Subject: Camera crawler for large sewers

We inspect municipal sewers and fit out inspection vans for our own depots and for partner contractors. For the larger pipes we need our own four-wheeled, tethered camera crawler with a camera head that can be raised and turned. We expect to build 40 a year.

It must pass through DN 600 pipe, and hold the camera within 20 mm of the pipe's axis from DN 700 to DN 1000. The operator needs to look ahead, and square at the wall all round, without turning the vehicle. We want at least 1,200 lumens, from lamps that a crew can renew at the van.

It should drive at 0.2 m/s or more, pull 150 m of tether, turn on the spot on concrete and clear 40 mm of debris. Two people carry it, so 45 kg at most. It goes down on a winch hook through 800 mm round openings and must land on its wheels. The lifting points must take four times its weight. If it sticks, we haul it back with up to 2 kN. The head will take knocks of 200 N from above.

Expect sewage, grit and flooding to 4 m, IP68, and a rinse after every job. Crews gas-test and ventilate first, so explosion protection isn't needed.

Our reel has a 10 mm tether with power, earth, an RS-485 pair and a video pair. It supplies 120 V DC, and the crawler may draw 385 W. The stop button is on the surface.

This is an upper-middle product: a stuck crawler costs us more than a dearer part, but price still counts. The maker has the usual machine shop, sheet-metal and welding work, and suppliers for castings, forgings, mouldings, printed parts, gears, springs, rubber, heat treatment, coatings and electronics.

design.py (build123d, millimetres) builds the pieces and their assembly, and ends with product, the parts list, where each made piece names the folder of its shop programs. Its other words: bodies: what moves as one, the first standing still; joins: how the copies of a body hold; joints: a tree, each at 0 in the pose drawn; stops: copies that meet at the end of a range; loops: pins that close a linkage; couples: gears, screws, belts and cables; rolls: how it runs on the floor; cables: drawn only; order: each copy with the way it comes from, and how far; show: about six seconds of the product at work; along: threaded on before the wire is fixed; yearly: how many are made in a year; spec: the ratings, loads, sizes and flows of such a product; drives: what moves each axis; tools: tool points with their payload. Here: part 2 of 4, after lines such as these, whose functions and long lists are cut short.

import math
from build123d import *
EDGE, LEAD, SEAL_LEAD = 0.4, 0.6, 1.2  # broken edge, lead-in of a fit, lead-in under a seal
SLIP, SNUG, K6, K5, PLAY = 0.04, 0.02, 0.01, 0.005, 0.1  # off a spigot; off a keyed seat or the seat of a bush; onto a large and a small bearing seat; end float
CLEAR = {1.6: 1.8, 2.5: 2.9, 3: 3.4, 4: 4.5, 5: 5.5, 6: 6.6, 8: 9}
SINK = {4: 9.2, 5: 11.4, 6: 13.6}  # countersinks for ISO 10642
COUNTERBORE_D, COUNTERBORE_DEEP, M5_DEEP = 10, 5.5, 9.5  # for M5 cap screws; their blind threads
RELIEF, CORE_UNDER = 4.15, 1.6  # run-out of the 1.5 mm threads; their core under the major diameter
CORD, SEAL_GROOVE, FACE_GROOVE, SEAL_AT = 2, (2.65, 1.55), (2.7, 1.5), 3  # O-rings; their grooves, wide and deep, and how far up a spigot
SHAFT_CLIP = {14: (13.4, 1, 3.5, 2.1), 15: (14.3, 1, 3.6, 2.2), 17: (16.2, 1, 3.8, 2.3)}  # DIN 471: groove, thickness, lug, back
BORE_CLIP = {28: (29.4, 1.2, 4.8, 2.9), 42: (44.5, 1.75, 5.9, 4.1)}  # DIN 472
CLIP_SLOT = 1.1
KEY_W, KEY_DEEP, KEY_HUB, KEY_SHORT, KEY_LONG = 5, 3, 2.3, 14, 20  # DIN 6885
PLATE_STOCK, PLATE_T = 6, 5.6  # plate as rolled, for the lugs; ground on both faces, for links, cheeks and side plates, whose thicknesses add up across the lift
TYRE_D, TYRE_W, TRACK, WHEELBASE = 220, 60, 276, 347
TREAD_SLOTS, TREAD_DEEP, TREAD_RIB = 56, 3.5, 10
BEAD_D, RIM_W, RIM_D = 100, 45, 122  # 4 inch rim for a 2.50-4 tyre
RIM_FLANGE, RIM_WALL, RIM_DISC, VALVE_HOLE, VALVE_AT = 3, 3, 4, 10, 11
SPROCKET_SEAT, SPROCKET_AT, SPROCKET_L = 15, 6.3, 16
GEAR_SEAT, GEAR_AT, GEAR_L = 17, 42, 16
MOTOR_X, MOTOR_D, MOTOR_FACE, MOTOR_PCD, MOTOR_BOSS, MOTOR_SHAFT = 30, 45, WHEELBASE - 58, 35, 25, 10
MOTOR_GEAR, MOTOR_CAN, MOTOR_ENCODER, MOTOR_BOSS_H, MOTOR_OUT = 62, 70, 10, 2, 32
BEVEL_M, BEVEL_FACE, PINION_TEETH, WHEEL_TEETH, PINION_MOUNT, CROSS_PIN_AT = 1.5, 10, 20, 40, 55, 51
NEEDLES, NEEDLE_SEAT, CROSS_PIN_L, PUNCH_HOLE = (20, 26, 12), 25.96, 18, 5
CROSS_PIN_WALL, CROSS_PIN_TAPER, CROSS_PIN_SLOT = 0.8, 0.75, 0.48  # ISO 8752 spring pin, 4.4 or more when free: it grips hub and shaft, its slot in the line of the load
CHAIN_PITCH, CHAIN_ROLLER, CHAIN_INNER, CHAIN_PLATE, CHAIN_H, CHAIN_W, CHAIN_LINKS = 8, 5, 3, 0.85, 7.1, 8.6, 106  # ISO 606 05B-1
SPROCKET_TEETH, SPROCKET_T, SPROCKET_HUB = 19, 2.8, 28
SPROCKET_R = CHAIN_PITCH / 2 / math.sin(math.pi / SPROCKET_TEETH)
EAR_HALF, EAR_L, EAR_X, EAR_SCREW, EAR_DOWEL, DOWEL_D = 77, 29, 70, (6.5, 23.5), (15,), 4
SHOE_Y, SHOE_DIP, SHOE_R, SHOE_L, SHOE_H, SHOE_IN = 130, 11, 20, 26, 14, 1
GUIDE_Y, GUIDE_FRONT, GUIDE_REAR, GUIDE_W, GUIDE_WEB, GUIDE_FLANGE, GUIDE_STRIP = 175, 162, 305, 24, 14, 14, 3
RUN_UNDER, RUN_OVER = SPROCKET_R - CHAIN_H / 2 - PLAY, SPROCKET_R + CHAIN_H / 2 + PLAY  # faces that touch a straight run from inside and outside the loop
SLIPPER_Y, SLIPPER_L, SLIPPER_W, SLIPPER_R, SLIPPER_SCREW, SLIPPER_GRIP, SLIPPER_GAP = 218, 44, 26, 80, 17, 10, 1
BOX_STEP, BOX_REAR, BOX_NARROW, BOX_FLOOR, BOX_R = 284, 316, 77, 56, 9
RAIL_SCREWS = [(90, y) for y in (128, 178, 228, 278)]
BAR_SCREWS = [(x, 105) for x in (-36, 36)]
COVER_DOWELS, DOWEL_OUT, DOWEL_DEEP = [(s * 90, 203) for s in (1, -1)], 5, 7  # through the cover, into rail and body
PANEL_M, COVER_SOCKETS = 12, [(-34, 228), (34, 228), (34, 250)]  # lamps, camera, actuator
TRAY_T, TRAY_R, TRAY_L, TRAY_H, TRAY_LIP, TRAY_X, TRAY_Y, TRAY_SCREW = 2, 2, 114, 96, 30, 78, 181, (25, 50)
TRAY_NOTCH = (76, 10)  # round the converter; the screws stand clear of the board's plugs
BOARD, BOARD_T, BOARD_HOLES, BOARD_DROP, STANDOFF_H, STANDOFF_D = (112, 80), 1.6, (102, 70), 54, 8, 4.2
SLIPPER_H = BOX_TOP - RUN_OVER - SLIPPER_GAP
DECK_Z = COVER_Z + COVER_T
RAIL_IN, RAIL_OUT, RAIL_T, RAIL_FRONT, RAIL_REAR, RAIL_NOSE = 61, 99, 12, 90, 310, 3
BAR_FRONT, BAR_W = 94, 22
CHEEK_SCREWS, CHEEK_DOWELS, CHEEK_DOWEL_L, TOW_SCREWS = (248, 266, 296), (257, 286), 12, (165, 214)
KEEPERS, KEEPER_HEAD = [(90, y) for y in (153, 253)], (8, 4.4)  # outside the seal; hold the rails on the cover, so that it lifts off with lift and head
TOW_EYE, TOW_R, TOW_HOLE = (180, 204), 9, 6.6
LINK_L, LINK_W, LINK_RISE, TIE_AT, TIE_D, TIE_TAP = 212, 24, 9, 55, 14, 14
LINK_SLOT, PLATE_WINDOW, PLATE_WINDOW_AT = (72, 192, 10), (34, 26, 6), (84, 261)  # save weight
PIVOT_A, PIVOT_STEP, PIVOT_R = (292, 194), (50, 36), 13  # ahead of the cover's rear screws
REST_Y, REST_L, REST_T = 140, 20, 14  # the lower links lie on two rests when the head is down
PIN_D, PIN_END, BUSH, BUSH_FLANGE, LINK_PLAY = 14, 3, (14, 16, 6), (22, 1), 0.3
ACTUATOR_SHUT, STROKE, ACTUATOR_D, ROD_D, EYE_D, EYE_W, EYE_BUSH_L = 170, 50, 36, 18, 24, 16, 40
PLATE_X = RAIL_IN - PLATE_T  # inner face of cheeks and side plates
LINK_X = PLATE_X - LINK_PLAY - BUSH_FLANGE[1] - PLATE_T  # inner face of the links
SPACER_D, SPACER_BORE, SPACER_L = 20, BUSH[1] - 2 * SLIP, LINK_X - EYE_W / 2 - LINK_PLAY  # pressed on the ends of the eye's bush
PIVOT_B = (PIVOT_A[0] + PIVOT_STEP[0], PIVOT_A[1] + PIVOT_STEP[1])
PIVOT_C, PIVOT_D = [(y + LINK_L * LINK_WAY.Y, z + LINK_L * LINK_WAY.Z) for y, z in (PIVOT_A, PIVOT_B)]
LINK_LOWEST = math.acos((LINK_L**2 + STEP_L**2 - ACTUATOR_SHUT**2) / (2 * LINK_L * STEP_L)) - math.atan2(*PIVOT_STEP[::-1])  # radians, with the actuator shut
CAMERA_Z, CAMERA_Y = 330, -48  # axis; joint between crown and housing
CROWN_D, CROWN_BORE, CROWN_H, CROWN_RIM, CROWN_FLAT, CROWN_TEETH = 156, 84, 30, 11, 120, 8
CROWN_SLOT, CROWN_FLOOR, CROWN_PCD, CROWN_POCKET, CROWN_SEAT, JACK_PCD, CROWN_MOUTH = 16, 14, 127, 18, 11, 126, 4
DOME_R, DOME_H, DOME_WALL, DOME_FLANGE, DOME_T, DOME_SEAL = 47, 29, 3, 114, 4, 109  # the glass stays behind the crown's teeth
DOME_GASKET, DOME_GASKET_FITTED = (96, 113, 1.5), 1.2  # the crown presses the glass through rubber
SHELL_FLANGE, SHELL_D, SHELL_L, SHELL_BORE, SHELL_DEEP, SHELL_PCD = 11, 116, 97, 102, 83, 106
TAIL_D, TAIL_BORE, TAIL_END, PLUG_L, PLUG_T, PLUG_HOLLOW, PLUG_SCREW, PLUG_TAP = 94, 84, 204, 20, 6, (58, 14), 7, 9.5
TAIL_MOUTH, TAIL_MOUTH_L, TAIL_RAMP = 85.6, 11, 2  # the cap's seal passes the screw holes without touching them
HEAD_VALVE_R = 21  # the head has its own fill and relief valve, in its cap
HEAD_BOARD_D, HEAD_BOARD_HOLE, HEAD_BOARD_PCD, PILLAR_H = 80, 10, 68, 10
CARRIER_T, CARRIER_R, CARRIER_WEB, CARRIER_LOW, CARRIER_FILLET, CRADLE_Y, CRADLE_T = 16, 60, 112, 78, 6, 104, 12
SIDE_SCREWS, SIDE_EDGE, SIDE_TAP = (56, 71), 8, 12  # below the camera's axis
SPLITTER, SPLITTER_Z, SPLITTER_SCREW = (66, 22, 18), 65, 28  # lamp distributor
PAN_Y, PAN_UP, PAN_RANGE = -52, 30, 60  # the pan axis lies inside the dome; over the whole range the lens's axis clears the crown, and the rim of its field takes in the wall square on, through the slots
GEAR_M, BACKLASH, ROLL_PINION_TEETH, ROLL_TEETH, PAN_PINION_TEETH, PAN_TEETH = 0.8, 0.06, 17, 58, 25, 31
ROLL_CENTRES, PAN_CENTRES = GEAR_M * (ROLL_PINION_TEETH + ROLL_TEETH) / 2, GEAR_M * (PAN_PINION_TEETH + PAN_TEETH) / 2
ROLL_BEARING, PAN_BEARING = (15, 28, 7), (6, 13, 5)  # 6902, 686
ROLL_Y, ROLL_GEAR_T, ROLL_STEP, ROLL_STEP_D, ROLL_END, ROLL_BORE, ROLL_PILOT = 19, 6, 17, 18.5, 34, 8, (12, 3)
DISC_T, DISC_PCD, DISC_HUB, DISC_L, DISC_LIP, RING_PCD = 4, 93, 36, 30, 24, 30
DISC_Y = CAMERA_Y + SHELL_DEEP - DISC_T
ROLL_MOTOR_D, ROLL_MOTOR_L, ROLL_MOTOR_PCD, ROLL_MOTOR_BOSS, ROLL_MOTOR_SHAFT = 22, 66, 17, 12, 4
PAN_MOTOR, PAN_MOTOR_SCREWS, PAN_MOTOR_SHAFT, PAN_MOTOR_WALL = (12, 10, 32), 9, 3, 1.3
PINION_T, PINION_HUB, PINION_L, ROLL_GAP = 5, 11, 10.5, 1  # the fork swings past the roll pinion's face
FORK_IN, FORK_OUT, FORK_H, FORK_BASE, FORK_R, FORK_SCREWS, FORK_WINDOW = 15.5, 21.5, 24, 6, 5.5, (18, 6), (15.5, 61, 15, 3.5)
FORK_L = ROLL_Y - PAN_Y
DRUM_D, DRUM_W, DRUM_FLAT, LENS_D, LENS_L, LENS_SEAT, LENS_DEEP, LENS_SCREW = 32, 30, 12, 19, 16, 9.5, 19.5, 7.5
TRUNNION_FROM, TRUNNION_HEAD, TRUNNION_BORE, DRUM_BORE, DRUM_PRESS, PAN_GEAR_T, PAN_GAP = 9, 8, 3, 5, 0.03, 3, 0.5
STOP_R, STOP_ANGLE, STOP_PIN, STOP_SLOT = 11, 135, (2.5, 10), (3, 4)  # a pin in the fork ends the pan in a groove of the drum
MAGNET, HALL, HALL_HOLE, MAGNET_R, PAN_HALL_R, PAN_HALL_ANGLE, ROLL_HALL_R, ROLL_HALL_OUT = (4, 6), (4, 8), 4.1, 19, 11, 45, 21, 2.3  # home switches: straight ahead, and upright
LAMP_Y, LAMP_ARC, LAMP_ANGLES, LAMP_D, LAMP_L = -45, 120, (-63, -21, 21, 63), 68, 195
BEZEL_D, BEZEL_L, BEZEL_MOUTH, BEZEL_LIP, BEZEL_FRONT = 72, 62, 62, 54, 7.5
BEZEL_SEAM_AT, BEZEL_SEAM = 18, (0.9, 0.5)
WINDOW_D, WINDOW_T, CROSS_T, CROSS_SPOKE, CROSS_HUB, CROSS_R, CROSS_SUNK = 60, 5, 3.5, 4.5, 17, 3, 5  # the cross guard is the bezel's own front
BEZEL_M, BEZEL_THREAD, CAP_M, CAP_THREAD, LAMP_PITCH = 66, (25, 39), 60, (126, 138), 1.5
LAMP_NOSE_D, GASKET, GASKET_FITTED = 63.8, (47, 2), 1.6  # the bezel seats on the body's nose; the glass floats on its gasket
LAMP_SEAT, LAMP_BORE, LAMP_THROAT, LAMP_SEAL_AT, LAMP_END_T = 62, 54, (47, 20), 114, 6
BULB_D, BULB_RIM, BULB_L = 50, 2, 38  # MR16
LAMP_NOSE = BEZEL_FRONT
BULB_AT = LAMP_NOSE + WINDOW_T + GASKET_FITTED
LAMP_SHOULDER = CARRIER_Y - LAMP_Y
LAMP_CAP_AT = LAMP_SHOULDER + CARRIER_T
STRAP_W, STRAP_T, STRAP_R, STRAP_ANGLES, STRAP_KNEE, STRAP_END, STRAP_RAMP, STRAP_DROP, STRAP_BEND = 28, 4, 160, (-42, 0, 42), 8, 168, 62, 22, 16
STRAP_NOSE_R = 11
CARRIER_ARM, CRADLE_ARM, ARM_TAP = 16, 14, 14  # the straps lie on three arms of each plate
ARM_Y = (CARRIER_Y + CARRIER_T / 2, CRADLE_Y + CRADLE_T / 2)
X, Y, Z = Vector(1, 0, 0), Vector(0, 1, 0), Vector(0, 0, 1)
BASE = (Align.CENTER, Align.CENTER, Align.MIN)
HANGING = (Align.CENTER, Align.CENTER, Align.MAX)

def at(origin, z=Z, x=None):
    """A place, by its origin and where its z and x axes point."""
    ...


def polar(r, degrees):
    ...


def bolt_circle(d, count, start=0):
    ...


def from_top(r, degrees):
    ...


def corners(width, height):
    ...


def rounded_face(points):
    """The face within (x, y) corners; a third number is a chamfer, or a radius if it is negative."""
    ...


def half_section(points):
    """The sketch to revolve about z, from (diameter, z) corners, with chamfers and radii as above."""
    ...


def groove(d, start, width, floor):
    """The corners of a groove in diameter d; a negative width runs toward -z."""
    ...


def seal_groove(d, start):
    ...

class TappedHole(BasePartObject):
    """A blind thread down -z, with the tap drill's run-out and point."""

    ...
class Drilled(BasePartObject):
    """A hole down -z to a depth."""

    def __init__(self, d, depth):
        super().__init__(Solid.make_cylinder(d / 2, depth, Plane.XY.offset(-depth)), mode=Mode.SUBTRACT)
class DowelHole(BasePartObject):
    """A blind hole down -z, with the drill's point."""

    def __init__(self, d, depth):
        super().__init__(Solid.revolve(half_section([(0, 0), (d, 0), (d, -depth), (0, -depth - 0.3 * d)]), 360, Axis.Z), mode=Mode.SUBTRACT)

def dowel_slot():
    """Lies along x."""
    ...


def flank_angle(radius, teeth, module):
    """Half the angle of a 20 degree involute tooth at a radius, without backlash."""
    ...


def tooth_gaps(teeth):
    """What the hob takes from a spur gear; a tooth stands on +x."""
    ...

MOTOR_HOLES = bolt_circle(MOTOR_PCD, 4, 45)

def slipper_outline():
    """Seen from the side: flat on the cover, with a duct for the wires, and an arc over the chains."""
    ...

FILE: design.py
def make_chain_slipper():
    with BuildPart() as slipper:
        extrude(slipper_outline(), SLIPPER_W / 2, both=True)
        with Locations(*[at((s * SLIPPER_SCREW, SLIPPER_H, 0), Y) for s in (1, -1)]):
            CounterBoreHole(CLEAR[3] / 2, 3, SLIPPER_H - SLIPPER_GRIP, SLIPPER_H)
    return slipper.part


TRAY_HOLES = [(x, y - BOARD_DROP) for x, y in corners(*BOARD_HOLES)]


def make_board_tray():
    """The web's outer face lies on z = 0; the lip, along the top edge y = 0, stands up along z."""
    with BuildPart() as tray:
        side = [(0, 0, -TRAY_R - TRAY_T), (0, TRAY_LIP), (-TRAY_T, TRAY_LIP), (-TRAY_T, TRAY_T, -TRAY_R), (-TRAY_H, TRAY_T), (-TRAY_H, 0)]
        extrude(Plane.YZ * rounded_face(side), TRAY_L / 2, both=True)
        with BuildSketch(Plane.XZ):
            with Locations((0, TRAY_LIP)):
                RectangleRounded(TRAY_NOTCH[0], 2 * TRAY_NOTCH[1], TRAY_R)
        extrude(amount=TRAY_T, mode=Mode.SUBTRACT)
        with Locations(*[(x, y, TRAY_T) for x, y in TRAY_HOLES]):
            Drilled(STANDOFF_D, TRAY_T)
        with Locations(*[at((s * TRAY_SCREW[1], 0, TRAY_SCREW[0]), Y) for s in (1, -1)]):
            Drilled(CLEAR[3], TRAY_T)
    return tray.part


def make_power_board():
    with BuildPart() as board:
        with BuildSketch():
            RectangleRounded(*BOARD, 2)
            with Locations(*corners(*BOARD_HOLES)):
                Circle(1.6, mode=Mode.SUBTRACT)
        extrude(amount=BOARD_T)
    return board.part


def make_drive_board():
    return make_power_board()  # the same outline


PILLARS = bolt_circle(HEAD_BOARD_PCD, 3, 60)


def make_head_board():
    with BuildPart() as board:
        with BuildSketch():
            Circle(HEAD_BOARD_D / 2)
            Circle(HEAD_BOARD_HOLE / 2, mode=Mode.SUBTRACT)
            with Locations(*PILLARS):
                Circle(1.6, mode=Mode.SUBTRACT)
        extrude(amount=BOARD_T)
    return board.part


# ================================================================ rails and lift
def rail_side():
    return rounded_face([(RAIL_FRONT, 0), (RAIL_REAR, 0), (RAIL_REAR, RAIL_T), (RAIL_FRONT, RAIL_T, RAIL_NOSE)])


def make_left_rail():
    with BuildPart() as rail:
        extrude(Plane.YZ.offset(RAIL_IN) * rail_side(), RAIL_OUT - RAIL_IN)
        with Locations(*[(x, y, RAIL_T) for x, y in RAIL_SCREWS]):
            CounterBoreHole(CLEAR[5] / 2, COUNTERBORE_D / 2, COUNTERBORE_DEEP, RAIL_T)
        with Locations(*[(x, y, RAIL_T) for x, y in KEEPERS]):
            CounterBoreHole(CLEAR[4] / 2, KEEPER_HEAD[0] / 2, KEEPER_HEAD[1], RAIL_T)
        with Locations(*[at((RAIL_IN, y, RAIL_T / 2), -X) for y in (*CHEEK_SCREWS, REST_Y)], *[at((RAIL_OUT, y, RAIL_T / 2), X) for y in TOW_SCREWS]):
            TappedHole(5, SIDE_TAP)
        with Locations(*[at((RAIL_IN, y, RAIL_T / 2), -X) for y in CHEEK_DOWELS]):
            DowelHole(DOWEL_D, DOWEL_DEEP)
        with Locations(at((*COVER_DOWELS[0], 0), -Z)):
            DowelHole(DOWEL_D + PLAY, DOWEL_DEEP)
    return rail.part


def make_right_rail():
    with BuildPart() as rail:
        add(make_left_rail())
        mirror(about=Plane.YZ, mode=Mode.REPLACE)
    return rail.part


def bar_side():
    return rounded_face([(BAR_FRONT, 0), (BAR_FRONT + BAR_W, 0), (BAR_FRONT + BAR_W, RAIL_T), (BAR_FRONT, RAIL_T, RAIL_NOSE)])


def make_cross_bar():
    with BuildPart() as bar:
        extrude(Plane.YZ * bar_side(), RAIL_IN - 2 * PLAY, both=True)
        with Locations(*[(x, y, RAIL_T) for x, y in BAR_SCREWS]):
            CounterBoreHole(CLEAR[5] / 2, COUNTERBORE_D / 2, COUNTERBORE_DEEP, RAIL_T)
    return bar.part


def round_about(circles):
    """The outline drawn taut round (x, y, radius) circles, given anticlockwise."""
    touches = []
    for (x0, y0, r0), (x1, y1, r1) in zip(circles, circles[1:] + circles[:1]):
        way = math.degrees(math.atan2(y1 - y0, x1 - x0) - math.acos((r0 - r1) / math.hypot(x1 - x0, y1 - y0)))
        touches.append((Vector(x0, y0) + Vector(polar(r0, way)), Vector(x1, y1) + Vector(polar(r1, way)), Vector(x1 - x0, y1 - y0)))
    edges = []
    for (start, end, _), (following, _, _) in zip(touches, touches[1:] + touches[:1]):
        edges += [Edge.make_line(start, end), Edge.make_tangent_arc(end, end - start, following)]
    return Face(Wire(edges))


def plate(outline, holes, pivots=(), pivot_d=PIN_D, thick=PLATE_T):
    """A piece of plate, with (diameter, places) holes, and pivots that have a lead-in."""
    with BuildPart() as part:
        extrude(outline, thick, dir=Z)
        for x, y in pivots:
            with Locations((x, y, thick)):
                CounterSinkHole(pivot_d / 2, pivot_d / 2 + LEAD, thick, 90)
        for d, places in holes:
            with Locations(*[(x, y, thick) for x, y in places]):
                Drilled(d, thick)
    return part.part


SCREW_Z = DECK_Z + RAIL_T / 2
CHEEK_HOLES, CHEEK_PINS = [[(y, SCREW_Z) for y in stations] for stations in (CHEEK_SCREWS, CHEEK_DOWELS)]
CHEEK_SLOT, CHEEK_PIN = CHEEK_PINS
TOW_HOLES = [(y, SCREW_Z) for y in TOW_SCREWS]
SIDE_HOLES = [(y, CAMERA_Z - down) for y in ARM_Y for down in SIDE_SCREWS]


def cheek_outline():
    foot = RAIL_T / 2
    return round_about([(CHEEK_SCREWS[0] - foot, SCREW_Z, foot), (BOX_REAR - foot, SCREW_Z, foot), (*PIVOT_B, PIVOT_R), (PIVOT_A[0] - PIVOT_R, PIVOT_A[1], PIVOT_R)])


def make_cheek():
    with BuildPart() as cheek:
        add(plate(cheek_outline(), [(CLEAR[5], CHEEK_HOLES), (DOWEL_D, [CHEEK_PIN])], [PIVOT_A, PIVOT_B]))
        extrude(Pos(*CHEEK_SLOT) * dowel_slot(), PLATE_T, dir=Z, mode=Mode.SUBTRACT)
    return cheek.part


def rest_outline():
    """Stands on the cover; its top lies along the lowered link."""
    under_link = lambda y: PIVOT_A[1] + (PIVOT_A[0] - y) * math.tan(LINK_LOWEST) - LINK_W / 2 / math.cos(LINK_LOWEST)
    front, rear = REST_Y - REST_L / 2, REST_Y + REST_L / 2
    return rounded_face([(front, DECK_Z), (rear, DECK_Z), (rear, under_link(rear), -2), (front, under_link(front), -2)])


def make_lift_rest():
    with BuildPart() as rest:
        extrude(rest_outline(), REST_T)
        with Locations((REST_Y, SCREW_Z, REST_T)):
            Drilled(CLEAR[5], REST_T)
    return rest.part


def tow_lug_outline():
    return round_about([(TOW_SCREWS[0] - 3, SCREW_Z, RAIL_T / 2), (TOW_SCREWS[1] + 3, SCREW_Z, RAIL_T / 2), (*TOW_EYE, TOW_R)])


def make_tow_lug():
    return plate(tow_lug_outline(), [(TOW_HOLE, [TOW_EYE]), (CLEAR[5], TOW_HOLES)], thick=PLATE_STOCK)


def side_plate_outline():
    front_top, front_low, rear_top, _ = SIDE_HOLES
    with BuildSketch() as sketch:
        add(round_about([(*front_top, SIDE_EDGE), (*front_low, SIDE_EDGE), (*PIVOT_C, PIVOT_R), (*PIVOT_D, PIVOT_R), (*rear_top, SIDE_EDGE)]))
        with Locations(PLATE_WINDOW_AT):
            RectangleRounded(*PLATE_WINDOW, mode=Mode.SUBTRACT)
    return sketch.face()


def make_side_plate():
    return plate(side_plate_outline(), [(CLEAR[5], SIDE_HOLES)], [PIVOT_C, PIVOT_D])


LINK_EYES = [(0, 0), (LINK_L, 0)]


def link_outline():
    start, end, wide = LINK_SLOT
    with BuildSketch() as sketch:
        add(round_about([(x, y, LINK_W / 2) for x, y in LINK_EYES]))
        with Locations(((start + end) / 2, 0)):
            SlotOverall(end - start, wide, mode=Mode.SUBTRACT)
    return sketch.face()


def make_link():
    with BuildPart() as link:
        add(plate(link_outline(), [], LINK_EYES, BUSH[1]))
        with Locations((TIE_AT, 0, PLATE_T)):
            CounterSinkHole(CLEAR[6] / 2, SINK[6] / 2, PLATE_T, 90)
    return link.part


def link_tie_profile():
    return [(0, -LINK_X), (TIE_D, -LINK_X, EDGE), (TIE_D, LINK_X, EDGE), (0, LINK_X)]


def make_link_tie():
    with BuildPart() as tie:
        revolve(half_section(link_tie_profile()), Axis.Z)
        with Locations(*[at(Z * s * LINK_X, Z * s) for s in (1, -1)]):
            TappedHole(6, TIE_TAP)
    return tie.part


def pivot_pin_profile(d=PIN_D - SLIP):
    end, floor = RAIL_IN + PIN_END, SHAFT_CLIP[PIN_D][0]
    return [(0, -end), (d, -end, LEAD), *groove(d, -RAIL_IN - CLIP_SLOT - PLAY, CLIP_SLOT, floor), *groove(d, RAIL_IN + PLAY, CLIP_SLOT, floor), (d, end, LEAD), (0, end)]


def make_pivot_pin():
    with BuildPart() as pin:
        revolve(half_section(pivot_pin_profile()), Axis.Z)
    return pin.part


def spacer_profile():
    return [(SPACER_BORE, 0, EDGE), (SPACER_D, 0, EDGE), (SPACER_D, SPACER_L, EDGE), (SPACER_BORE, SPACER_L, EDGE)]


def make_spacer():
    with BuildPart() as spacer:
        revolve(half_section(spacer_profile()), Axis.Z)
    return spacer.part


# ================================================================ camera head
LAMP_AXES = [from_top(LAMP_ARC, a) for a in LAMP_ANGLES]
SHELL_HOLES = bolt_circle(SHELL_PCD, 4, 45)
CROWN_HOLES = bolt_circle(CROWN_PCD, CROWN_TEETH, 180 / CROWN_TEETH)
JACK_HOLES = bolt_circle(JACK_PCD, CROWN_TEETH)
DISC_HOLES = bolt_circle(DISC_PCD, 3)
PLUG_ANGLES = (0, 120, 240)
HEAD_VALVES = bolt_circle(2 * HEAD_VALVE_R, 2, 90)
SPLITTER_HOLES = [(s * SPLITTER_SCREW, SPLITTER_Z) for s in (1, -1)]


def facets(r, span):
    """Corners of flats at radius r that face the three straps, from the left end to the right."""
    step = STRAP_ANGLES[-1]
    return [from_top(r / math.cos(math.radians(step / 2)), a * step) for a in (span, 0.5, -0.5, -span)]


def with_arms(core, width, eyes=()):
    """A plate's outline: its core, an arm under each strap and an eye round each lamp, all blended."""
    arm = rounded_face([(-width / 2, 0), (width / 2, 0), (width / 2, STRAP_R, -1), (-width / 2, STRAP_R, -1)])
    with BuildSketch() as sketch:
        add([rounded_face(core), *[arm.rotate(Axis.Z, a) for a in STRAP_ANGLES]])
        for place in eyes:
            with Locations(place):
                Circle(BEZEL_D / 2 - 0.5)
        fillet([v for e in sketch.edges().filter_by(GeomType.LINE) for v in e.vertices() if Vector(v).length < STRAP_R - 2], CARRIER_FILLET)
    return sketch.face()


def carrier_outline():
    outer = LAMP_AXES[-1]
    foot = [(PLATE_X, -CARRIER_LOW), (PLATE_X, -SIDE_SCREWS[0] + 2 * SIDE_EDGE), (CARRIER_R + 2, 0), (outer[0], outer[1] - BEZEL_D / 4)]
    return with_arms(foot + facets(CARRIER_WEB, 1.5) + [(-x, y) for x, y in foot[::-1]], CARRIER_ARM, LAMP_AXES)


def edge_holes(middle):
    """The threads for the side plates, and those for the straps."""
    sides = [at((s * PLATE_X, -down, middle), X * s) for s in (1, -1) for down in SIDE_SCREWS]
    return sides, [radial(2 * STRAP_R, middle, 90 - a) for a in STRAP_ANGLES]


def make_lamp_carrier():
    with BuildPart() as carrier:
        extrude(carrier_outline(), CARRIER_T, dir=Z)
        with Locations(at((0, 0, CARRIER_T))):
            CounterSinkHole(TAIL_D / 2 + PLAY, TAIL_D / 2 + PLAY + LEAD, CARRIER_T, 90)
            with Locations(*LAMP_AXES):
                CounterSinkHole(LAMP_SEAT / 2 + PLAY, LAMP_SEAT / 2 + PLAY + LEAD, CARRIER_T, 90)
            with Locations(*SHELL_HOLES):
                Drilled(CLEAR[5], CARRIER_T)
            with Locations(*SPLITTER_HOLES):
                Drilled(4, CARRIER_T)
        for places, depth in zip(edge_holes(CARRIER_T / 2), (SIDE_TAP, ARM_TAP)):
            with Locations(*places):
                TappedHole(5, depth)
    return carrier.part


def cradle_outline():
    foot = [(PLATE_X, -CARRIER_LOW), (PLATE_X, -SIDE_SCREWS[0] + 2 * SIDE_EDGE), (CARRIER_R, 0)]
    return with_arms(foot + facets(CARRIER_R, 1.5) + [(-x, y) for x, y in foot[::-1]], CRADLE_ARM)


def make_cradle():
    with BuildPart() as cradle:
        extrude(cradle_outline(), CRADLE_T, dir=Z)
        with Locations((0, 0, CRADLE_T)):
            CounterSinkHole(TAIL_D / 2 + PLAY, TAIL_D / 2 + PLAY + LEAD, CRADLE_T, 90)
        for places, depth in zip(edge_holes(CRADLE_T / 2), (SIDE_TAP, ARM_TAP)):
            with Locations(*places):
                TappedHole(5, depth)
    return cradle.part


def camera_housing_profile():
    return [(SHELL_BORE, 0, EDGE), (CROWN_D, 0, EDGE), (CROWN_D, SHELL_FLANGE, 1), (SHELL_D, SHELL_FLANGE, -2), (SHELL_D, SHELL_L, EDGE), (TAIL_D, SHELL_L), (TAIL_D, TAIL_END, LEAD),
            (TAIL_MOUTH, TAIL_END, LEAD), (TAIL_MOUTH, TAIL_END - TAIL_MOUTH_L), (TAIL_BORE, TAIL_END - TAIL_MOUTH_L - TAIL_RAMP), (TAIL_BORE, SHELL_DEEP, EDGE), (SHELL_BORE, SHELL_DEEP)]


def radial(d, z, degrees):
    return at((*polar(d / 2, degrees), z), (*polar(1, degrees), 0))


def make_camera_housing():
    with BuildPart() as housing:
        revolve(half_section(camera_housing_profile()), Axis.Z)
        with BuildSketch():
            Circle((DOME_SEAL + FACE_GROOVE[0]) / 2)
            Circle((DOME_SEAL - FACE_GROOVE[0]) / 2, mode=Mode.SUBTRACT)
        extrude(amount=FACE_GROOVE[1], mode=Mode.SUBTRACT)
        with Locations(*[(x, y, SHELL_FLANGE) for x, y in CROWN_HOLES]):
            Drilled(8, SHELL_FLANGE)
        with Locations(*[at((x, y, SHELL_DEEP), -Z) for x, y in DISC_HOLES]):
            TappedHole(3, 7)
        with Locations(*[(x, y, SHELL_L) for x, y in SHELL_HOLES]):
            TappedHole(5, M5_DEEP + 1)
        with Locations(*[radial(TAIL_D, TAIL_END - PLUG_SCREW, a) for a in PLUG_ANGLES]):
            CounterSinkHole(CLEAR[4] / 2, SINK[4] / 2, PLUG_SCREW, 90)
    return housing.part


def crown_profile():
    seat, deep = DOME_FLANGE + 4 * PLAY, DOME_T + DOME_GASKET_FITTED
    return [(seat, 0, EDGE), (CROWN_D, 0, EDGE), (CROWN_D, CROWN_RIM, -4), (CROWN_FLAT, CROWN_H, -12), (CROWN_BORE, CROWN_H, CROWN_MOUTH), (CROWN_BORE, deep, EDGE), (seat, deep)]


def make_crown():
    with BuildPart() as crown:
        revolve(half_section(crown_profile()), Axis.Z)
        with BuildSketch(Plane.XY.offset(CROWN_FLOOR)):
            with PolarLocations(CROWN_D / 3, CROWN_TEETH):
                Rectangle(CROWN_D / 2, CROWN_SLOT)
        extrude(amount=CROWN_H, mode=Mode.SUBTRACT)
        with Locations(*[(x, y, CROWN_H) for x, y in CROWN_HOLES]):
            CounterBoreHole(CLEAR[8] / 2, CROWN_POCKET / 2, CROWN_H - CROWN_SEAT, CROWN_H)
        with Locations(*[(x, y, CROWN_FLOOR) for x, y in JACK_HOLES]):
            Drilled(5, CROWN_FLOOR)  # for jacking screws
    return crown.part


def camera_cap_profile():
    d, collar, (hollow, deep) = TAIL_BORE - 2 * SLIP, TAIL_MOUTH - 2 * PLAY, PLUG_HOLLOW
    return [(hollow, -PLUG_L, EDGE), (d, -PLUG_L, LEAD), *seal_groove(d, SEAL_AT - PLUG_L), (d, -TAIL_MOUTH_L - 0.5), (collar, 0.5 - TAIL_MOUTH_L), (collar, 0),
            (TAIL_D, 0, EDGE), (TAIL_D, PLUG_T, 1.5), (PANEL_M, PLUG_T), (PANEL_M, deep - PLUG_L), (hollow, deep - PLUG_L, -1)]


def make_camera_cap():
    with BuildPart() as cap:
        revolve(half_section(camera_cap_profile()), Axis.Z)
        with Locations(*[radial(TAIL_MOUTH, -PLUG_SCREW, a) for a in PLUG_ANGLES]):
            TappedHole(4, PLUG_TAP)
        with Locations(*[at((x, y, -PLUG_L), -Z) for x, y in PILLARS]):
            TappedHole(3, 7)
        with Locations(*[(x, y, PLUG_T) for x, y in HEAD_VALVES]):
            Drilled(10, PLUG_T + PLUG_L)  # M10 x 1, taper plug thread
    return cap.part


BEARINGS_AT = ROLL_Y + ROLL_STEP - DISC_Y  # in the roll frame
ROLL_MOTOR_AT = (-ROLL_CENTRES, 0)
ROLL_MOTOR_HOLES = [(x - ROLL_CENTRES, y) for x, y in bolt_circle(ROLL_MOTOR_PCD, 4, 45)]
RING_HOLES = bolt_circle(RING_PCD, 3)


def roll_frame_profile():
    d, bore, (slot, clip, _, _) = SHELL_BORE - 2 * SLIP, ROLL_BEARING[1], BORE_CLIP[ROLL_BEARING[1]]
    shoulder = BEARINGS_AT + 2 * ROLL_BEARING[2]
    return [(bore, 0, LEAD), (d, 0, EDGE), (d, DISC_T, LEAD), (DISC_HUB, DISC_T), (DISC_HUB, DISC_L, EDGE), (DISC_LIP, DISC_L, EDGE), (DISC_LIP, shoulder), (bore, shoulder), *groove(bore, BEARINGS_AT - PLAY, -clip - PLAY, slot)]


def make_roll_frame():
    with BuildPart() as frame:
        revolve(half_section(roll_frame_profile()), Axis.Z)
        for d, places in ((CLEAR[3], DISC_HOLES), (ROLL_MOTOR_BOSS, [ROLL_MOTOR_AT]), (CLEAR[2.5], ROLL_MOTOR_HOLES), (HALL_HOLE, [(ROLL_HALL_R, 0)])):
            with Locations(*[(x, y, DISC_T) for x, y in places]):
                Drilled(d, DISC_T)
        with Locations(*[(x, y, DISC_L) for x, y in RING_HOLES]):
            TappedHole(2.5, 5.5)
    return frame.part


FORK_HOLES = corners(2 * FORK_SCREWS[1], 2 * FORK_SCREWS[0])


def tips(teeth):
    return GEAR_M * (teeth + 2)


def roll_shaft_profile():
    pilot, seat, clip = ROLL_PILOT[0] - SLIP, ROLL_BEARING[0] + K6, ROLL_STEP + 2 * ROLL_BEARING[2] + PLAY
    return [(ROLL_BORE, -ROLL_PILOT[1], EDGE), (pilot, -ROLL_PILOT[1], EDGE), (pilot, 0), (tips(ROLL_TEETH), 0, 0.3), (tips(ROLL_TEETH), ROLL_GEAR_T, 0.3), (ROLL_STEP_D, ROLL_GEAR_T, -1), (ROLL_STEP_D, ROLL_STEP),
            (seat, ROLL_STEP), *groove(seat, clip, CLIP_SLOT, SHAFT_CLIP[ROLL_BEARING[0]][0]), (seat, ROLL_END, EDGE), (ROLL_BORE, ROLL_END, EDGE)]


def make_roll_shaft():
    with BuildPart() as shaft:
        revolve(half_section(roll_shaft_profile()), Axis.Z)
        extrude(tooth_gaps(ROLL_TEETH), ROLL_GEAR_T, dir=Z, mode=Mode.SUBTRACT)
        with Locations(*[(x, y, ROLL_GEAR_T) for x, y in FORK_HOLES]):
            Drilled(CLEAR[3], ROLL_GEAR_T)
        with Locations((MAGNET_R, 0, ROLL_GEAR_T)):
            Drilled(HALL_HOLE, ROLL_GEAR_T)
    return shaft.part


PINION_SCREW_AT = (PINION_T + PINION_L) / 2


def pinion_profile(teeth, bore):
    return [(bore, 0), (tips(teeth), 0, 0.3), (tips(teeth), PINION_T, 0.3), (PINION_HUB, PINION_T), (PINION_HUB, PINION_L, 0.3), (bore, PINION_L, 0.3)]


def pinion(teeth, bore):
    with BuildPart() as gear:
        revolve(half_section(pinion_profile(teeth, bore)), Axis.Z)
        extrude(tooth_gaps(teeth), PINION_T, dir=Z, mode=Mode.SUBTRACT)
        with Locations(radial(PINION_HUB, PINION_SCREW_AT, 0)):
            Drilled(2.5, PINION_HUB / 2)
    return gear.part


def make_roll_pinion():
    return pinion(ROLL_PINION_TEETH, ROLL_MOTOR_SHAFT)


def make_pan_pinion():
    return pinion(PAN_PINION_TEETH, PAN_MOTOR_SHAFT)


def fork_side():
    """An arm, seen along the pan axis at the origin; the base lies at +y."""
    return rounded_face([(-FORK_H / 2, FORK_L), (-FORK_H / 2, -FORK_H / 2, -FORK_H / 2), (FORK_H / 2, -FORK_H / 2, -FORK_H / 2), (FORK_H / 2, FORK_L)])


def fork_gap():
    floor = FORK_L - FORK_BASE
    return rounded_face([(-FORK_IN, -FORK_H), (FORK_IN, -FORK_H), (FORK_IN, floor, -FORK_R), (-FORK_IN, floor, -FORK_R)])


def fork_window():
    near, far, wide, radius = FORK_WINDOW
    return rounded_face([(x, y, -radius) for x, y in ((-wide / 2, near), (wide / 2, near), (wide / 2, far), (-wide / 2, far))])


PAN_MOTOR_HOLES = [(s * PAN_MOTOR_SCREWS / 2, PAN_CENTRES) for s in (1, -1)]

STOP_PIN_AT, PAN_HALL_AT = polar(STOP_R, STOP_ANGLE), polar(PAN_HALL_R, PAN_HALL_ANGLE)


def make_fork():
    """The pan axis is z."""
    with BuildPart() as fork:
        extrude(fork_side(), FORK_OUT, both=True)
        extrude(Plane((0, 0, 0), x_dir=-Z, z_dir=X) * fork_gap(), FORK_H, both=True, mode=Mode.SUBTRACT)
        extrude(Pos(0, 0, -FORK_OUT) * fork_window(), FORK_OUT - FORK_IN + 1, mode=Mode.SUBTRACT)  # passes the motor and the camera's lead
        with Locations(*[at(Z * s * FORK_OUT, Z * s) for s in (1, -1)]):
            CounterBoreHole(PAN_BEARING[1] / 2 - 1, PAN_BEARING[1] / 2, PAN_BEARING[2], FORK_OUT - FORK_IN)  # H7: the outer rings slide in, and the stubs keep them on their shoulders
        with Locations((0, PAN_CENTRES, FORK_OUT)):
            Drilled(PAN_MOTOR_SHAFT + 1, FORK_OUT - FORK_IN)
        with Locations(*[(x, y, FORK_OUT) for x, y in PAN_MOTOR_HOLES]):
            CounterBoreHole(CLEAR[1.6] / 2, 1.7, FORK_OUT - FORK_IN - PAN_MOTOR_WALL, FORK_OUT - FORK_IN)
        with Locations(at((0, FORK_L, 0), Y)):
            CounterSinkHole(ROLL_PILOT[0] / 2, ROLL_PILOT[0] / 2 + LEAD, FORK_BASE, 90)
        with Locations(*[at((x, FORK_L, z), Y) for x, z in FORK_HOLES]):
            TappedHole(3, FORK_BASE + 1)
        for d, place in ((STOP_PIN[0], STOP_PIN_AT), (HALL_HOLE, PAN_HALL_AT)):
            with Locations(at((*place, -FORK_OUT), -Z)):
                Drilled(d, FORK_OUT - FORK_IN)
    return fork.part


def drum_profile():
    return [(DRUM_BORE, -DRUM_W / 2, 0.2), (DRUM_D, -DRUM_W / 2, LEAD), (DRUM_D, DRUM_W / 2, LEAD), (DRUM_BORE, DRUM_W / 2, 0.2)]


DRUM_SCREW = radial(DRUM_D, (TRUNNION_FROM + DRUM_W / 2) / 2, 90)  # locks the pan gear's stub
DRUM_MAGNET = at((*polar(PAN_HALL_R, PAN_HALL_ANGLE + 90), -DRUM_W / 2), -Z)
STOP_ARC = PAN_RANGE - math.degrees((STOP_SLOT[0] - STOP_PIN[0]) / 2 / STOP_R)  # from the groove's middle to that of each end
STOP_GROOVE = [polar(STOP_R, STOP_ANGLE + 90 + k * STOP_ARC) for k in (-1, 0, 1)]


def make_camera_drum():
    """The pan axis is z; the lens looks along x."""
    with BuildPart() as drum:
        revolve(half_section(drum_profile()), Axis.Z)
        with Locations((DRUM_FLAT, 0, 0)):
            Box(DRUM_D, DRUM_D, DRUM_D, align=(Align.MIN, Align.CENTER, Align.CENTER), mode=Mode.SUBTRACT)
        with Locations(at((DRUM_FLAT, 0, 0), X)):
            CounterBoreHole(LENS_D / 2 - 2.5, LENS_D / 2 + SLIP, LENS_SEAT, LENS_DEEP)
        with Locations((LENS_SCREW, 0, DRUM_W / 2)):
            Drilled(3, DRUM_W / 2)
        with Locations(DRUM_SCREW):
            Drilled(3, DRUM_D / 2)
        with BuildSketch(Plane.XY.offset(-DRUM_W / 2)):
            SlotArc(Edge.make_three_point_arc(*STOP_GROOVE), STOP_SLOT[0])
        extrude(amount=STOP_SLOT[1], dir=Z, mode=Mode.SUBTRACT)
        with Locations(DRUM_MAGNET):
            Drilled(HALL_HOLE, MAGNET[1])
    return drum.part


def trunnion_stub():
    """The end that is pressed into the drum, and the seat of the bearing."""
    end, seat = DRUM_BORE + DRUM_PRESS, PAN_BEARING[0] + K5
    return [(end, TRUNNION_FROM, 0.3), (end, DRUM_W / 2), (seat, DRUM_W / 2, 0.1), (seat, FORK_OUT), (TRUNNION_HEAD, FORK_OUT)]


def trunnion_profile():
    return [(TRUNNION_BORE, TRUNNION_FROM), *trunnion_stub(), (TRUNNION_HEAD, FORK_OUT + 2, 0.3), (TRUNNION_BORE, FORK_OUT + 2)]


def make_trunnion():
    with BuildPart() as trunnion:
        revolve(half_section(trunnion_profile()), Axis.Z)
    return trunnion.part


PAN_GEAR_AT = FORK_OUT + PAN_GAP


def pan_gear_profile():
    d, top = tips(PAN_TEETH), PAN_GEAR_AT + PAN_GEAR_T
    return [(0, TRUNNION_FROM), *trunnion_stub(), (TRUNNION_HEAD, PAN_GEAR_AT), (d, PAN_GEAR_AT, 0.3), (d, top, 0.3), (0, top)]


def make_pan_gear():
    with BuildPart() as gear:
        revolve(half_section(pan_gear_profile()), Axis.Z)
        extrude([Pos(0, 0, PAN_GEAR_AT) * gap for gap in tooth_gaps(PAN_TEETH)], PAN_GEAR_T, dir=Z, mode=Mode.SUBTRACT)
    return gear.part


# ================================================================ lamps and straps
def lamp_bezel_profile():
    bore, pilot, (start, end), (seam, deep) = LAMP_NOSE_D + 2 * PLAY, BEZEL_M + 4 * PLAY, BEZEL_THREAD, BEZEL_SEAM
    return [(0, 0), (BEZEL_D, 0, -2), *groove(BEZEL_D, BEZEL_SEAM_AT, seam, BEZEL_D - 2 * deep), (BEZEL_D, BEZEL_L, 1), (pilot, BEZEL_L, EDGE), (pilot, end), (BEZEL_M, end), (BEZEL_M, start - 1), (pilot + 2 * PLAY, start - 1),
            (pilot + 2 * PLAY, start - 1 - RELIEF), (bore, start - 1 - RELIEF), (bore, BEZEL_FRONT), (BEZEL_LIP, BEZEL_FRONT), (BEZEL_LIP, CROSS_T), (0, CROSS_T)]


def bezel_windows():
    """What lies between the cross's hub, its spokes and the rim."""
    with BuildSketch() as windows:
        Circle(BEZEL_MOUTH / 2)
        Circle(CROSS_HUB / 2, mode=Mode.SUBTRACT)
        with PolarLocations(0, 2, 45, 180):
            Rectangle(BEZEL_D, CROSS_SPOKE, mode=Mode.SUBTRACT)
        fillet(windows.vertices().filter_by(lambda v: abs(v.Y) > 1e-6), CROSS_R)
    return windows.faces()


def make_lamp_bezel():
    with BuildPart() as bezel:
        revolve(half_section(lamp_bezel_profile()), Axis.Z)
        extrude(bezel_windows(), CROSS_SUNK, dir=Z, mode=Mode.SUBTRACT)
    return bezel.part


def lamp_body_profile():
    nose, glass, seat = LAMP_NOSE_D, WINDOW_D + 4 * PLAY, BULB_AT + BULB_RIM
    (start, end), (cap_start, cap_end), recess = BEZEL_THREAD, CAP_THREAD, BULB_D + 4 * PLAY
    return [(glass, LAMP_NOSE, 0.3), (nose, LAMP_NOSE, 0.3), (nose, start), (BEZEL_M, start + (BEZEL_M - nose) / 2), *groove(BEZEL_M, end, RELIEF, BEZEL_M - 2.4), (BEZEL_M, BEZEL_L + 1),
            (LAMP_D, BEZEL_L + 1, EDGE), (LAMP_D, LAMP_SHOULDER, EDGE), (LAMP_SEAT, LAMP_SHOULDER), *seal_groove(LAMP_SEAT, LAMP_SEAL_AT), (LAMP_SEAT, cap_start - RELIEF, EDGE),
            (CAP_M - 2.4, cap_start - RELIEF), (CAP_M - 2.4, cap_start), (CAP_M, cap_start), (CAP_M, cap_end, 1), (LAMP_BORE, cap_end, EDGE), (LAMP_BORE, LAMP_THROAT[1]), LAMP_THROAT, (LAMP_THROAT[0], seat),
            (recess, seat), (recess, BULB_AT), (glass, BULB_AT)]


def make_lamp_body():
    with BuildPart() as body:
        revolve(half_section(lamp_body_profile()), Axis.Z)
    return body.part


def lamp_cap_profile():
    bore, core, (start, end), floor = LAMP_SEAT + PLAY, CAP_M - CORE_UNDER, CAP_THREAD, LAMP_L - LAMP_END_T
    return [(bore, LAMP_CAP_AT, SEAL_LEAD), (LAMP_D, LAMP_CAP_AT, EDGE), (LAMP_D, LAMP_L, -4), (PANEL_M, LAMP_L), (PANEL_M, floor), (core, floor, -1), (core, end + 1 + RELIEF), (CAP_M + 0.6, end + 1 + RELIEF),
            (CAP_M + 0.6, end + 1), (CAP_M, end + 1), (CAP_M, start - 2), (bore, start - 2)]


def make_lamp_cap():
    with BuildPart() as cap:
        revolve(half_section(lamp_cap_profile()), Axis.Z)
    return cap.part


def make_guard_strap():
    """The underside lies on z = 0, along the product's y; the nose is bent down."""
    slope = Vector(0, *polar(1, 180 + STRAP_DROP))
    knee = Vector(0, STRAP_KNEE, 0)
    tip, up = knee + slope * STRAP_RAMP, slope.cross(X) * STRAP_T
    with BuildPart() as strap:
        outer_knee = STRAP_KNEE - STRAP_T * math.tan(math.radians(STRAP_DROP / 2))
        side = [(STRAP_END, 0), (STRAP_END, STRAP_T), (outer_knee, STRAP_T, -STRAP_BEND - STRAP_T), (tip.Y + up.Y, tip.Z + up.Z), (tip.Y, tip.Z), (STRAP_KNEE, 0, -STRAP_BEND)]
        extrude(Plane.YZ * rounded_face(side), STRAP_W / 2, both=True)
        fillet(strap.edges().filter_by(lambda e: abs(e.length - STRAP_T) < 1e-6 and e.center().Y < 0), STRAP_NOSE_R)
        fillet(strap.edges().filter_by(Axis.Z).group_by(Axis.Y)[-1], STRAP_T / 2)
        with Locations(*[(0, y, STRAP_T) for y in ARM_Y]):
            CounterSinkHole(CLEAR[5] / 2, SINK[5] / 2, STRAP_T, 90)
    return strap.part


# ================================================================ bought units
def turned(points):
    with BuildPart() as part:
        revolve(half_section(points), Axis.Z)
    return part.part


def hexagon(across_flats, z=0):
    with BuildSketch(Plane.XY.offset(z)) as sketch:
        RegularPolygon(across_flats / 2, 6, major_radius=False)
    return sketch.sketch


def make_tyre():
    r, half, bead = TYRE_D / 2, TYRE_W / 2, RIM_W / 2
    outside = [(BEAD_D, bead, 1.8), (RIM_D + 2, bead), (RIM_D + 30, half, -30), (TYRE_D - 30, half, -30), (TYRE_D - 4, half - 7, -11), (TYRE_D, TREAD_RIB / 2)]
    inside = [(BEAD_D, bead - 8), (RIM_D + 2, bead - 6), (RIM_D + 32, half - 4.5, -20), (TYRE_D - 15, half - 4.5, -17)]
    with BuildPart() as tyre:
        revolve(half_section(outside + [(p[0], -p[1], *p[2:]) for p in outside[::-1] + inside] + inside[::-1]), Axis.Z)
        with BuildSketch(Plane.XZ):
            with Locations((r, TREAD_RIB), (r, -TREAD_RIB)):
                Rectangle(TREAD_DEEP, 1.2)
        revolve(axis=Axis.Z, mode=Mode.SUBTRACT)
        for side in (1, -1):  # cross slots, staggered, wider toward the shoulders
            wedge = [(-0.7, TREAD_RIB / 2 - 1), (0.7, TREAD_RIB / 2 - 1), (2.4, half + 1), (-2.4, half + 1)]
            floor = Plane((r - TREAD_DEEP + 1, 0, 0), x_dir=Y * side, z_dir=(math.cos(0.17), 0, side * math.sin(0.17)))
            slot = Solid.extrude(floor * rounded_face(wedge), X * 2 * TREAD_DEEP * 2)
            add([slot.rotate(Axis.Z, (k + side / 4) * 360 / TREAD_SLOTS) for k in range(TREAD_SLOTS)], mode=Mode.SUBTRACT)
    return tyre.part


def make_inner_tube():
    half, bead, stem = TYRE_W / 2 - 4.6, RIM_W / 2, BEAD_D / 2 - 9
    side = [(BEAD_D + 0.2, bead - 8.1, -2), (RIM_D + 2, bead - 6.1), (RIM_D + 32, half, -20), (TYRE_D - 15.2, half, -17)]
    air = [(BEAD_D + 4, bead - 10), (RIM_D + 2, bead - 8), (RIM_D + 33, half - 1.5, -18), (TYRE_D - 18, half - 1.5, -16)]
    with BuildPart() as tube:
        for points, mode in ((side, Mode.ADD), (air, Mode.SUBTRACT)):
            revolve(half_section(points + [(p[0], -p[1], *p[2:]) for p in points[::-1]]), Axis.Z, mode=mode)
        with Locations(at((stem - 4, 0, VALVE_AT), X)):
            Cylinder(4, BEAD_D / 2 + 5 - stem, align=BASE)
        with Locations((stem, 0, VALVE_AT)):
            Cylinder(3.5, bead + RIM_FLANGE - VALVE_AT, align=BASE)  # the valve, bent out to the side
    return tube.part


def bevel_gear(teeth, mate, bore, hub, back):
    """Straight bevel gear; the cones' apex is the origin, and a tooth gap lies on +x."""
    cone = math.atan2(teeth, mate)
    heel = BEVEL_M * teeth / 2 / math.sin(cone)
    toe = (heel - BEVEL_FACE) / heel
    spot = lambda high, scale=1.0: (2 * scale * (heel * math.sin(cone) + high * math.cos(cone)), scale * (heel * math.cos(cone) - high * math.sin(cone)))
    inner, outer = spot(-1.6 * BEVEL_M, toe), spot(-2.5 * BEVEL_M)
    virtual, pitch = teeth / math.cos(cone), heel * math.tan(cone)
    flank = []
    for high in (-1.25, -0.6, 0, 0.55, 1.15):
        radius = pitch + high * BEVEL_M
        half = math.pi / virtual - flank_angle(radius, virtual, BEVEL_M) + BACKLASH / pitch
        d, z = spot(radius * math.cos(half) - pitch)
        flank.append(Vector(d / 2, radius * math.sin(half), z))
    gap = flank + [Vector(p.X, -p.Y, p.Z) for p in flank[::-1]]
    with BuildPart() as gear:
        front = WHEEL_FRONT if teeth > mate else inner[1]
        revolve(half_section([(bore, front, 0.3), (inner[0], front), spot(BEVEL_M, toe), spot(BEVEL_M), outer, (hub, outer[1]), (hub, back, EDGE), (bore, back, LEAD)]), Axis.Z)
        cutter = Solid.make_loft([Wire.make_polygon([p * scale for p in gap]) for scale in (toe - 0.05, 1.05)], ruled=True)
        add([cutter.rotate(Axis.Z, k * 360 / teeth) for k in range(teeth)], mode=Mode.SUBTRACT)
    return gear.part


WHEEL_FRONT, HALF_TOOTH = GEAR_AT - MOTOR_X, 180 / PINION_TEETH


def keyway(part, bore):
    with BuildPart() as keyed:
        add(part)
        Box(bore / 2 + KEY_HUB, KEY_W, 4 * GEAR_L, align=(Align.MIN, Align.CENTER, Align.CENTER), mode=Mode.SUBTRACT)
    return keyed.part


def make_bevel_wheel():
    return keyway(bevel_gear(WHEEL_TEETH, PINION_TEETH, GEAR_SEAT, 30, WHEEL_FRONT + GEAR_L), GEAR_SEAT)


def make_pinion_pin():
    with BuildPart() as pin:
        with Locations((0, 0, -CROSS_PIN_L / 2)):
            Cylinder(DOWEL_D / 2, CROSS_PIN_L)
            chamfer(pin.edges().filter_by(GeomType.CIRCLE), CROSS_PIN_TAPER, CROSS_PIN_WALL / 2)
            Cylinder(DOWEL_D / 2 - CROSS_PIN_WALL, CROSS_PIN_L, mode=Mode.SUBTRACT)
        with Locations((0, -DOWEL_D / 2, -CROSS_PIN_L / 2)):
            Box(CROSS_PIN_SLOT, DOWEL_D, CROSS_PIN_L, mode=Mode.SUBTRACT)
    return pin.part


def make_bevel_pinion():
    with BuildPart() as gear:
        add(bevel_gear(PINION_TEETH, WHEEL_TEETH, MOTOR_SHAFT, NEEDLES[0], PINION_MOUNT))
        with Locations(radial(0, CROSS_PIN_AT, 90 - HALF_TOOTH)):
            Hole(DOWEL_D / 2, MOTOR_D)
    return gear.part


def make_sprocket():
    """A tooth gap and the keyway lie on +x."""
    tip, seat = SPROCKET_R + 0.4 * CHAIN_ROLLER, 0.52 * CHAIN_ROLLER
    with BuildPart() as sprocket:
        revolve(half_section([(SPROCKET_SEAT, 0, 0.3), (2 * tip, 0, 0.6), (2 * tip, SPROCKET_T, 0.6), (SPROCKET_HUB, SPROCKET_T), (SPROCKET_HUB, SPROCKET_L, EDGE), (SPROCKET_SEAT, SPROCKET_L, LEAD)]), Axis.Z)
        gap = round_about([(SPROCKET_R, 0, seat), (SPROCKET_R + 2 * CHAIN_ROLLER, 0, 2.3 * seat)]) & (Pos(SPROCKET_R, 0) * Face.make_rect(1.1 * CHAIN_ROLLER, CHAIN_PITCH * 2))
        extrude([gap.rotate(Axis.Z, k * 360 / SPROCKET_TEETH) for k in range(SPROCKET_TEETH)], SPROCKET_T, dir=Z, mode=Mode.SUBTRACT)
    return keyway(sprocket.part, SPROCKET_SEAT)


TOOTH = 360 / SPROCKET_TEETH
LOWER_LINKS = math.floor(WHEELBASE / CHAIN_PITCH)
FRONT_GAP = (LOWER_LINKS + 1 - WHEELBASE / CHAIN_PITCH) * TOOTH  # from the bottom of the front sprockets to their first roller; the rear ones have one at the bottom


def chain_pins():
    """Round the loop, from the bottom of the rear sprocket: the lower run is straight, the upper one dips under the shoe and climbs the guide."""
    wrap, bend = SPROCKET_TEETH // 2 + 1, math.hypot(SHOE_R + CHAIN_H / 2 + PLAY, CHAIN_PITCH / 2)
    lower = [Vector(WHEELBASE - k * CHAIN_PITCH, -SPROCKET_R) for k in range(LOWER_LINKS + 1)]
    front = [Vector(polar(SPROCKET_R, -90 - FRONT_GAP - k * TOOTH)) for k in range(wrap)]
    rear = [Vector(WHEELBASE, 0) + Vector(polar(SPROCKET_R, k * TOOTH - 90)) for k in range(wrap - 1, 0, -1)]
    shoe, nose = Vector(SHOE_Y, RUN_OVER - SHOE_DIP + SHOE_R), Vector(GUIDE_Y, RUN_UNDER - SHOE_R)
    down, climb = [math.degrees(math.atan2(span.Y, span.X) - way * math.asin(reach / span.length)) for span, reach, way in ((shoe - front[-1], bend, 1), (nose - shoe, 2 * bend, -1))]
    under, over = [[middle + Vector(polar(bend, a)) for a in angles] for middle, angles in ((shoe, (down - 90, -90, climb - 90)), (nose, (90 + climb, 90 + climb / 2, 90)))]
    run = Wire([Edge.make_line(front[-1], under[0]), Edge.make_three_point_arc(*under), Edge.make_line(under[2], over[0]), Edge.make_three_point_arc(*over), Edge.make_line(over[2], rear[0])])
    count = CHAIN_LINKS - len(lower + front + rear) + 1
    return lower + front + [run @ (k / count) for k in range(1, count)] + rear


def make_chain():
    """A closed loop round the origin and x = WHEELBASE."""
    pins = chain_pins()
    links = [at((p + q) / 2, Z, q - p) for p, q in zip(pins, pins[1:] + pins[:1])]
    with BuildPart(mode=Mode.PRIVATE) as inner:
        extrude(round_about([(s * CHAIN_PITCH / 2, 0, CHAIN_H / 2) for s in (-1, 1)]), CHAIN_INNER / 2 + CHAIN_PLATE, both=True)
        Box(3 * CHAIN_PITCH, 2 * CHAIN_H, CHAIN_INNER, mode=Mode.SUBTRACT)
        with Locations((-CHAIN_PITCH / 2, 0), (CHAIN_PITCH / 2, 0)):
            Cylinder(CHAIN_ROLLER / 2, CHAIN_INNER)
            Cylinder(CHAIN_ROLLER / 4, CHAIN_W)
    with BuildPart(mode=Mode.PRIVATE) as outer:
        extrude(round_about([(s * CHAIN_PITCH / 2, 0, CHAIN_H / 2 - 0.4) for s in (-1, 1)]), CHAIN_INNER / 2 + 2 * CHAIN_PLATE + PLAY, both=True)
        Box(3 * CHAIN_PITCH, 2 * CHAIN_H, CHAIN_INNER + 2 * CHAIN_PLATE + 2 * PLAY, mode=Mode.SUBTRACT)
    with BuildPart() as chain:
        add([solid.moved(place) for link, places in ((inner, links[::2]), (outer, links[1::2])) for solid in link.solids() for place in places])
    return chain.part


def make_drive_motor():
    """Gearhead, motor and encoder; the face lies on z = 0."""
    can, end = -MOTOR_GEAR - MOTOR_CAN, -MOTOR_GEAR - MOTOR_CAN - MOTOR_ENCODER
    with BuildPart() as motor:
        revolve(half_section([(MOTOR_SHAFT + 0.2, MOTOR_BOSS_H), (MOTOR_BOSS, MOTOR_BOSS_H, EDGE), (MOTOR_BOSS, 0), (MOTOR_D, 0, LEAD), (MOTOR_D, -MOTOR_GEAR, LEAD), (MOTOR_D - 3, -MOTOR_GEAR), (MOTOR_D - 3, can, -1.5),
                              (MOTOR_D - 11, can), (MOTOR_D - 11, end, -2), (0, end), (0, -12), (MOTOR_SHAFT + 0.2, -12)]), Axis.Z)
        with Locations(*MOTOR_HOLES):
            Drilled(4, 9)
    return motor.part


def make_drive_motor_shaft():
    with BuildPart() as shaft:
        revolve(half_section([(0, -12), (MOTOR_SHAFT, -12), (MOTOR_SHAFT, MOTOR_OUT, EDGE), (0, MOTOR_OUT)]), Axis.Z)
        with Locations(at((0, 0, WHEELBASE - MOTOR_FACE - CROSS_PIN_AT), Y)):
            Hole(DOWEL_D / 2, MOTOR_SHAFT)
    return shaft.part


def make_roll_motor():
    with BuildPart() as motor:
        bore = ROLL_MOTOR_SHAFT + 0.2
        revolve(half_section([(bore, 2), (ROLL_MOTOR_BOSS - SLIP, 2, 0.3), (ROLL_MOTOR_BOSS - SLIP, 0), (ROLL_MOTOR_D, 0, 0.3), *groove(ROLL_MOTOR_D, -26, -0.6, ROLL_MOTOR_D - 0.6),
                              (ROLL_MOTOR_D, -ROLL_MOTOR_L, -2), (0, -ROLL_MOTOR_L), (0, -4), (bore, -4)]), Axis.Z)
        with PolarLocations(ROLL_MOTOR_PCD / 2, 4, 45):
            Drilled(2.5, 5)
    return motor.part


def make_pan_motor():
    wide, thick, long = PAN_MOTOR
    with BuildPart() as motor:
        Box(wide, thick, 9, align=HANGING)  # gearbox
        with BuildSketch():
            Circle(wide / 2)
            Rectangle(wide, thick, mode=Mode.INTERSECT)
        extrude(amount=-long)  # motor and encoder
        Drilled(PAN_MOTOR_SHAFT + 0.2, 4)
        with Locations(*[(x, 0) for x, _ in PAN_MOTOR_HOLES]):
            Drilled(1.6, 2)
    return motor.part


def flatted_shaft(d, length):
    with BuildPart() as shaft:
        revolve(half_section([(0, -4), (d, -4), (d, length, 0.2), (0, length)]), Axis.Z)
        with Locations((d - 0.5, 0, 4)):
            Box(d, d, length, align=BASE, mode=Mode.SUBTRACT)
    return shaft.part


def eye(part, z):
    """Gives an end of the actuator its eye and the seat of its bush."""
    with BuildPart() as end:
        add(part)
        with Locations(at((0, 0, z), X)):
            Cylinder(EYE_D / 2, EYE_W)
            Hole((BUSH[1] - SNUG) / 2, EYE_W)
    return end.part


def make_actuator():
    nose = ACTUATOR_SHUT - 22
    return eye(turned([(0, 0), (EYE_W - 1, 0), (EYE_W - 1, 14), (ACTUATOR_D, 14, 2), *groove(ACTUATOR_D, 80, 1, ACTUATOR_D - 1), (ACTUATOR_D, nose, 4), (ROD_D + 0.2, nose), (ROD_D + 0.2, 70), (0, 70)]), 0)


def make_actuator_rod():
    return eye(turned([(0, 70), (ROD_D, 70), (ROD_D, ACTUATOR_SHUT - 12, 1), (EYE_W - 1, ACTUATOR_SHUT - 12), (EYE_W - 1, ACTUATOR_SHUT), (0, ACTUATOR_SHUT)]), ACTUATOR_SHUT)


def make_dome():
    """The flange's back lies on z = 0."""
    with BuildPart() as dome:
        with Locations((0, 0, DOME_H - DOME_R)):
            Sphere(DOME_R)
        split(bisect_by=Plane.XY)
        Cylinder(DOME_FLANGE / 2, DOME_T, align=BASE)
        chamfer(dome.edges().filter_by(GeomType.CIRCLE).group_by(SortBy.RADIUS)[-1], EDGE)
        with Locations((0, 0, DOME_H - DOME_R)):
            Sphere(DOME_R - DOME_WALL, mode=Mode.SUBTRACT)
    return dome.part


def make_camera_module():
    return turned([(0, 0), (LENS_D, 0, EDGE), (LENS_D, LENS_L, 0.5), (LENS_D - 4, LENS_L), (LENS_D - 8, LENS_L - 2), (0, LENS_L - 1)])


SLIP_RING_T, SLIP_RING_L, SLEEVE_BORE, SLEEVE_L = 3, 26, 6, 33
LINER_FROM, LINER_BORE, LINER_L = 6, 2, 18  # keeps the camera's lead, which twists with the pan, off trunnion and drum


def make_slip_ring():
    with BuildPart() as ring:
        revolve(half_section([(ROLL_BORE + 0.2, 0), (DISC_HUB, 0), (DISC_HUB, SLIP_RING_T), (15.5, SLIP_RING_T), (15.5, SLIP_RING_L, 1), (0, SLIP_RING_L), (0, 12), (ROLL_BORE + 0.2, 12)]), Axis.Z)
        with Locations(*[(x, y, SLIP_RING_T) for x, y in RING_HOLES]):
            Drilled(CLEAR[2.5], SLIP_RING_T)
    return ring.part


def make_slip_ring_rotor():
    return turned([(5, -14), (ROLL_BORE - SLIP, -14, 0.3), (ROLL_BORE - SLIP, 12), (0, 12), (0, -4), (5, -4)])


def make_bulb():
    """The rim's front lies on z = 0; the pins point along z."""
    with BuildPart() as bulb:
        revolve(half_section([(0, 0), (BULB_D, 0), (BULB_D, BULB_RIM), (46, BULB_RIM), (20, 28), (20, BULB_L), (0, BULB_L)]), Axis.Z)
        with Locations((-2.65, 0, BULB_L), (2.65, 0, BULB_L)):  # GU5.3
            Cylinder(0.75, 7, align=BASE)
    return bulb.part


def make_bulb_socket():
    with BuildPart() as socket:
        Cylinder(8.5, 11, align=BASE)
        with Locations((-2.65, 0), (2.65, 0)):
            Cylinder(0.75, 8, align=BASE, mode=Mode.SUBTRACT)
    return socket.part


PANEL_H, PANEL_PLUG_H, PANEL_STUD = 14, 50, 6


def make_panel_socket(poles):
    """M12 round connector, IEC 61076-2; the number of poles is its key."""
    with BuildPart() as socket:
        revolve(half_section([(0, -PANEL_STUD), (PANEL_M, -PANEL_STUD, 1), (PANEL_M, PANEL_H, 0.5), (8.4, PANEL_H), (8.4, 5), (0, 5)]), Axis.Z)
        extrude(hexagon(15), 4)
        with Locations(*[(x, y, 5) for x, y in bolt_circle(5, poles)]):
            Cylinder(0.4, 7, align=BASE)
    return socket.part
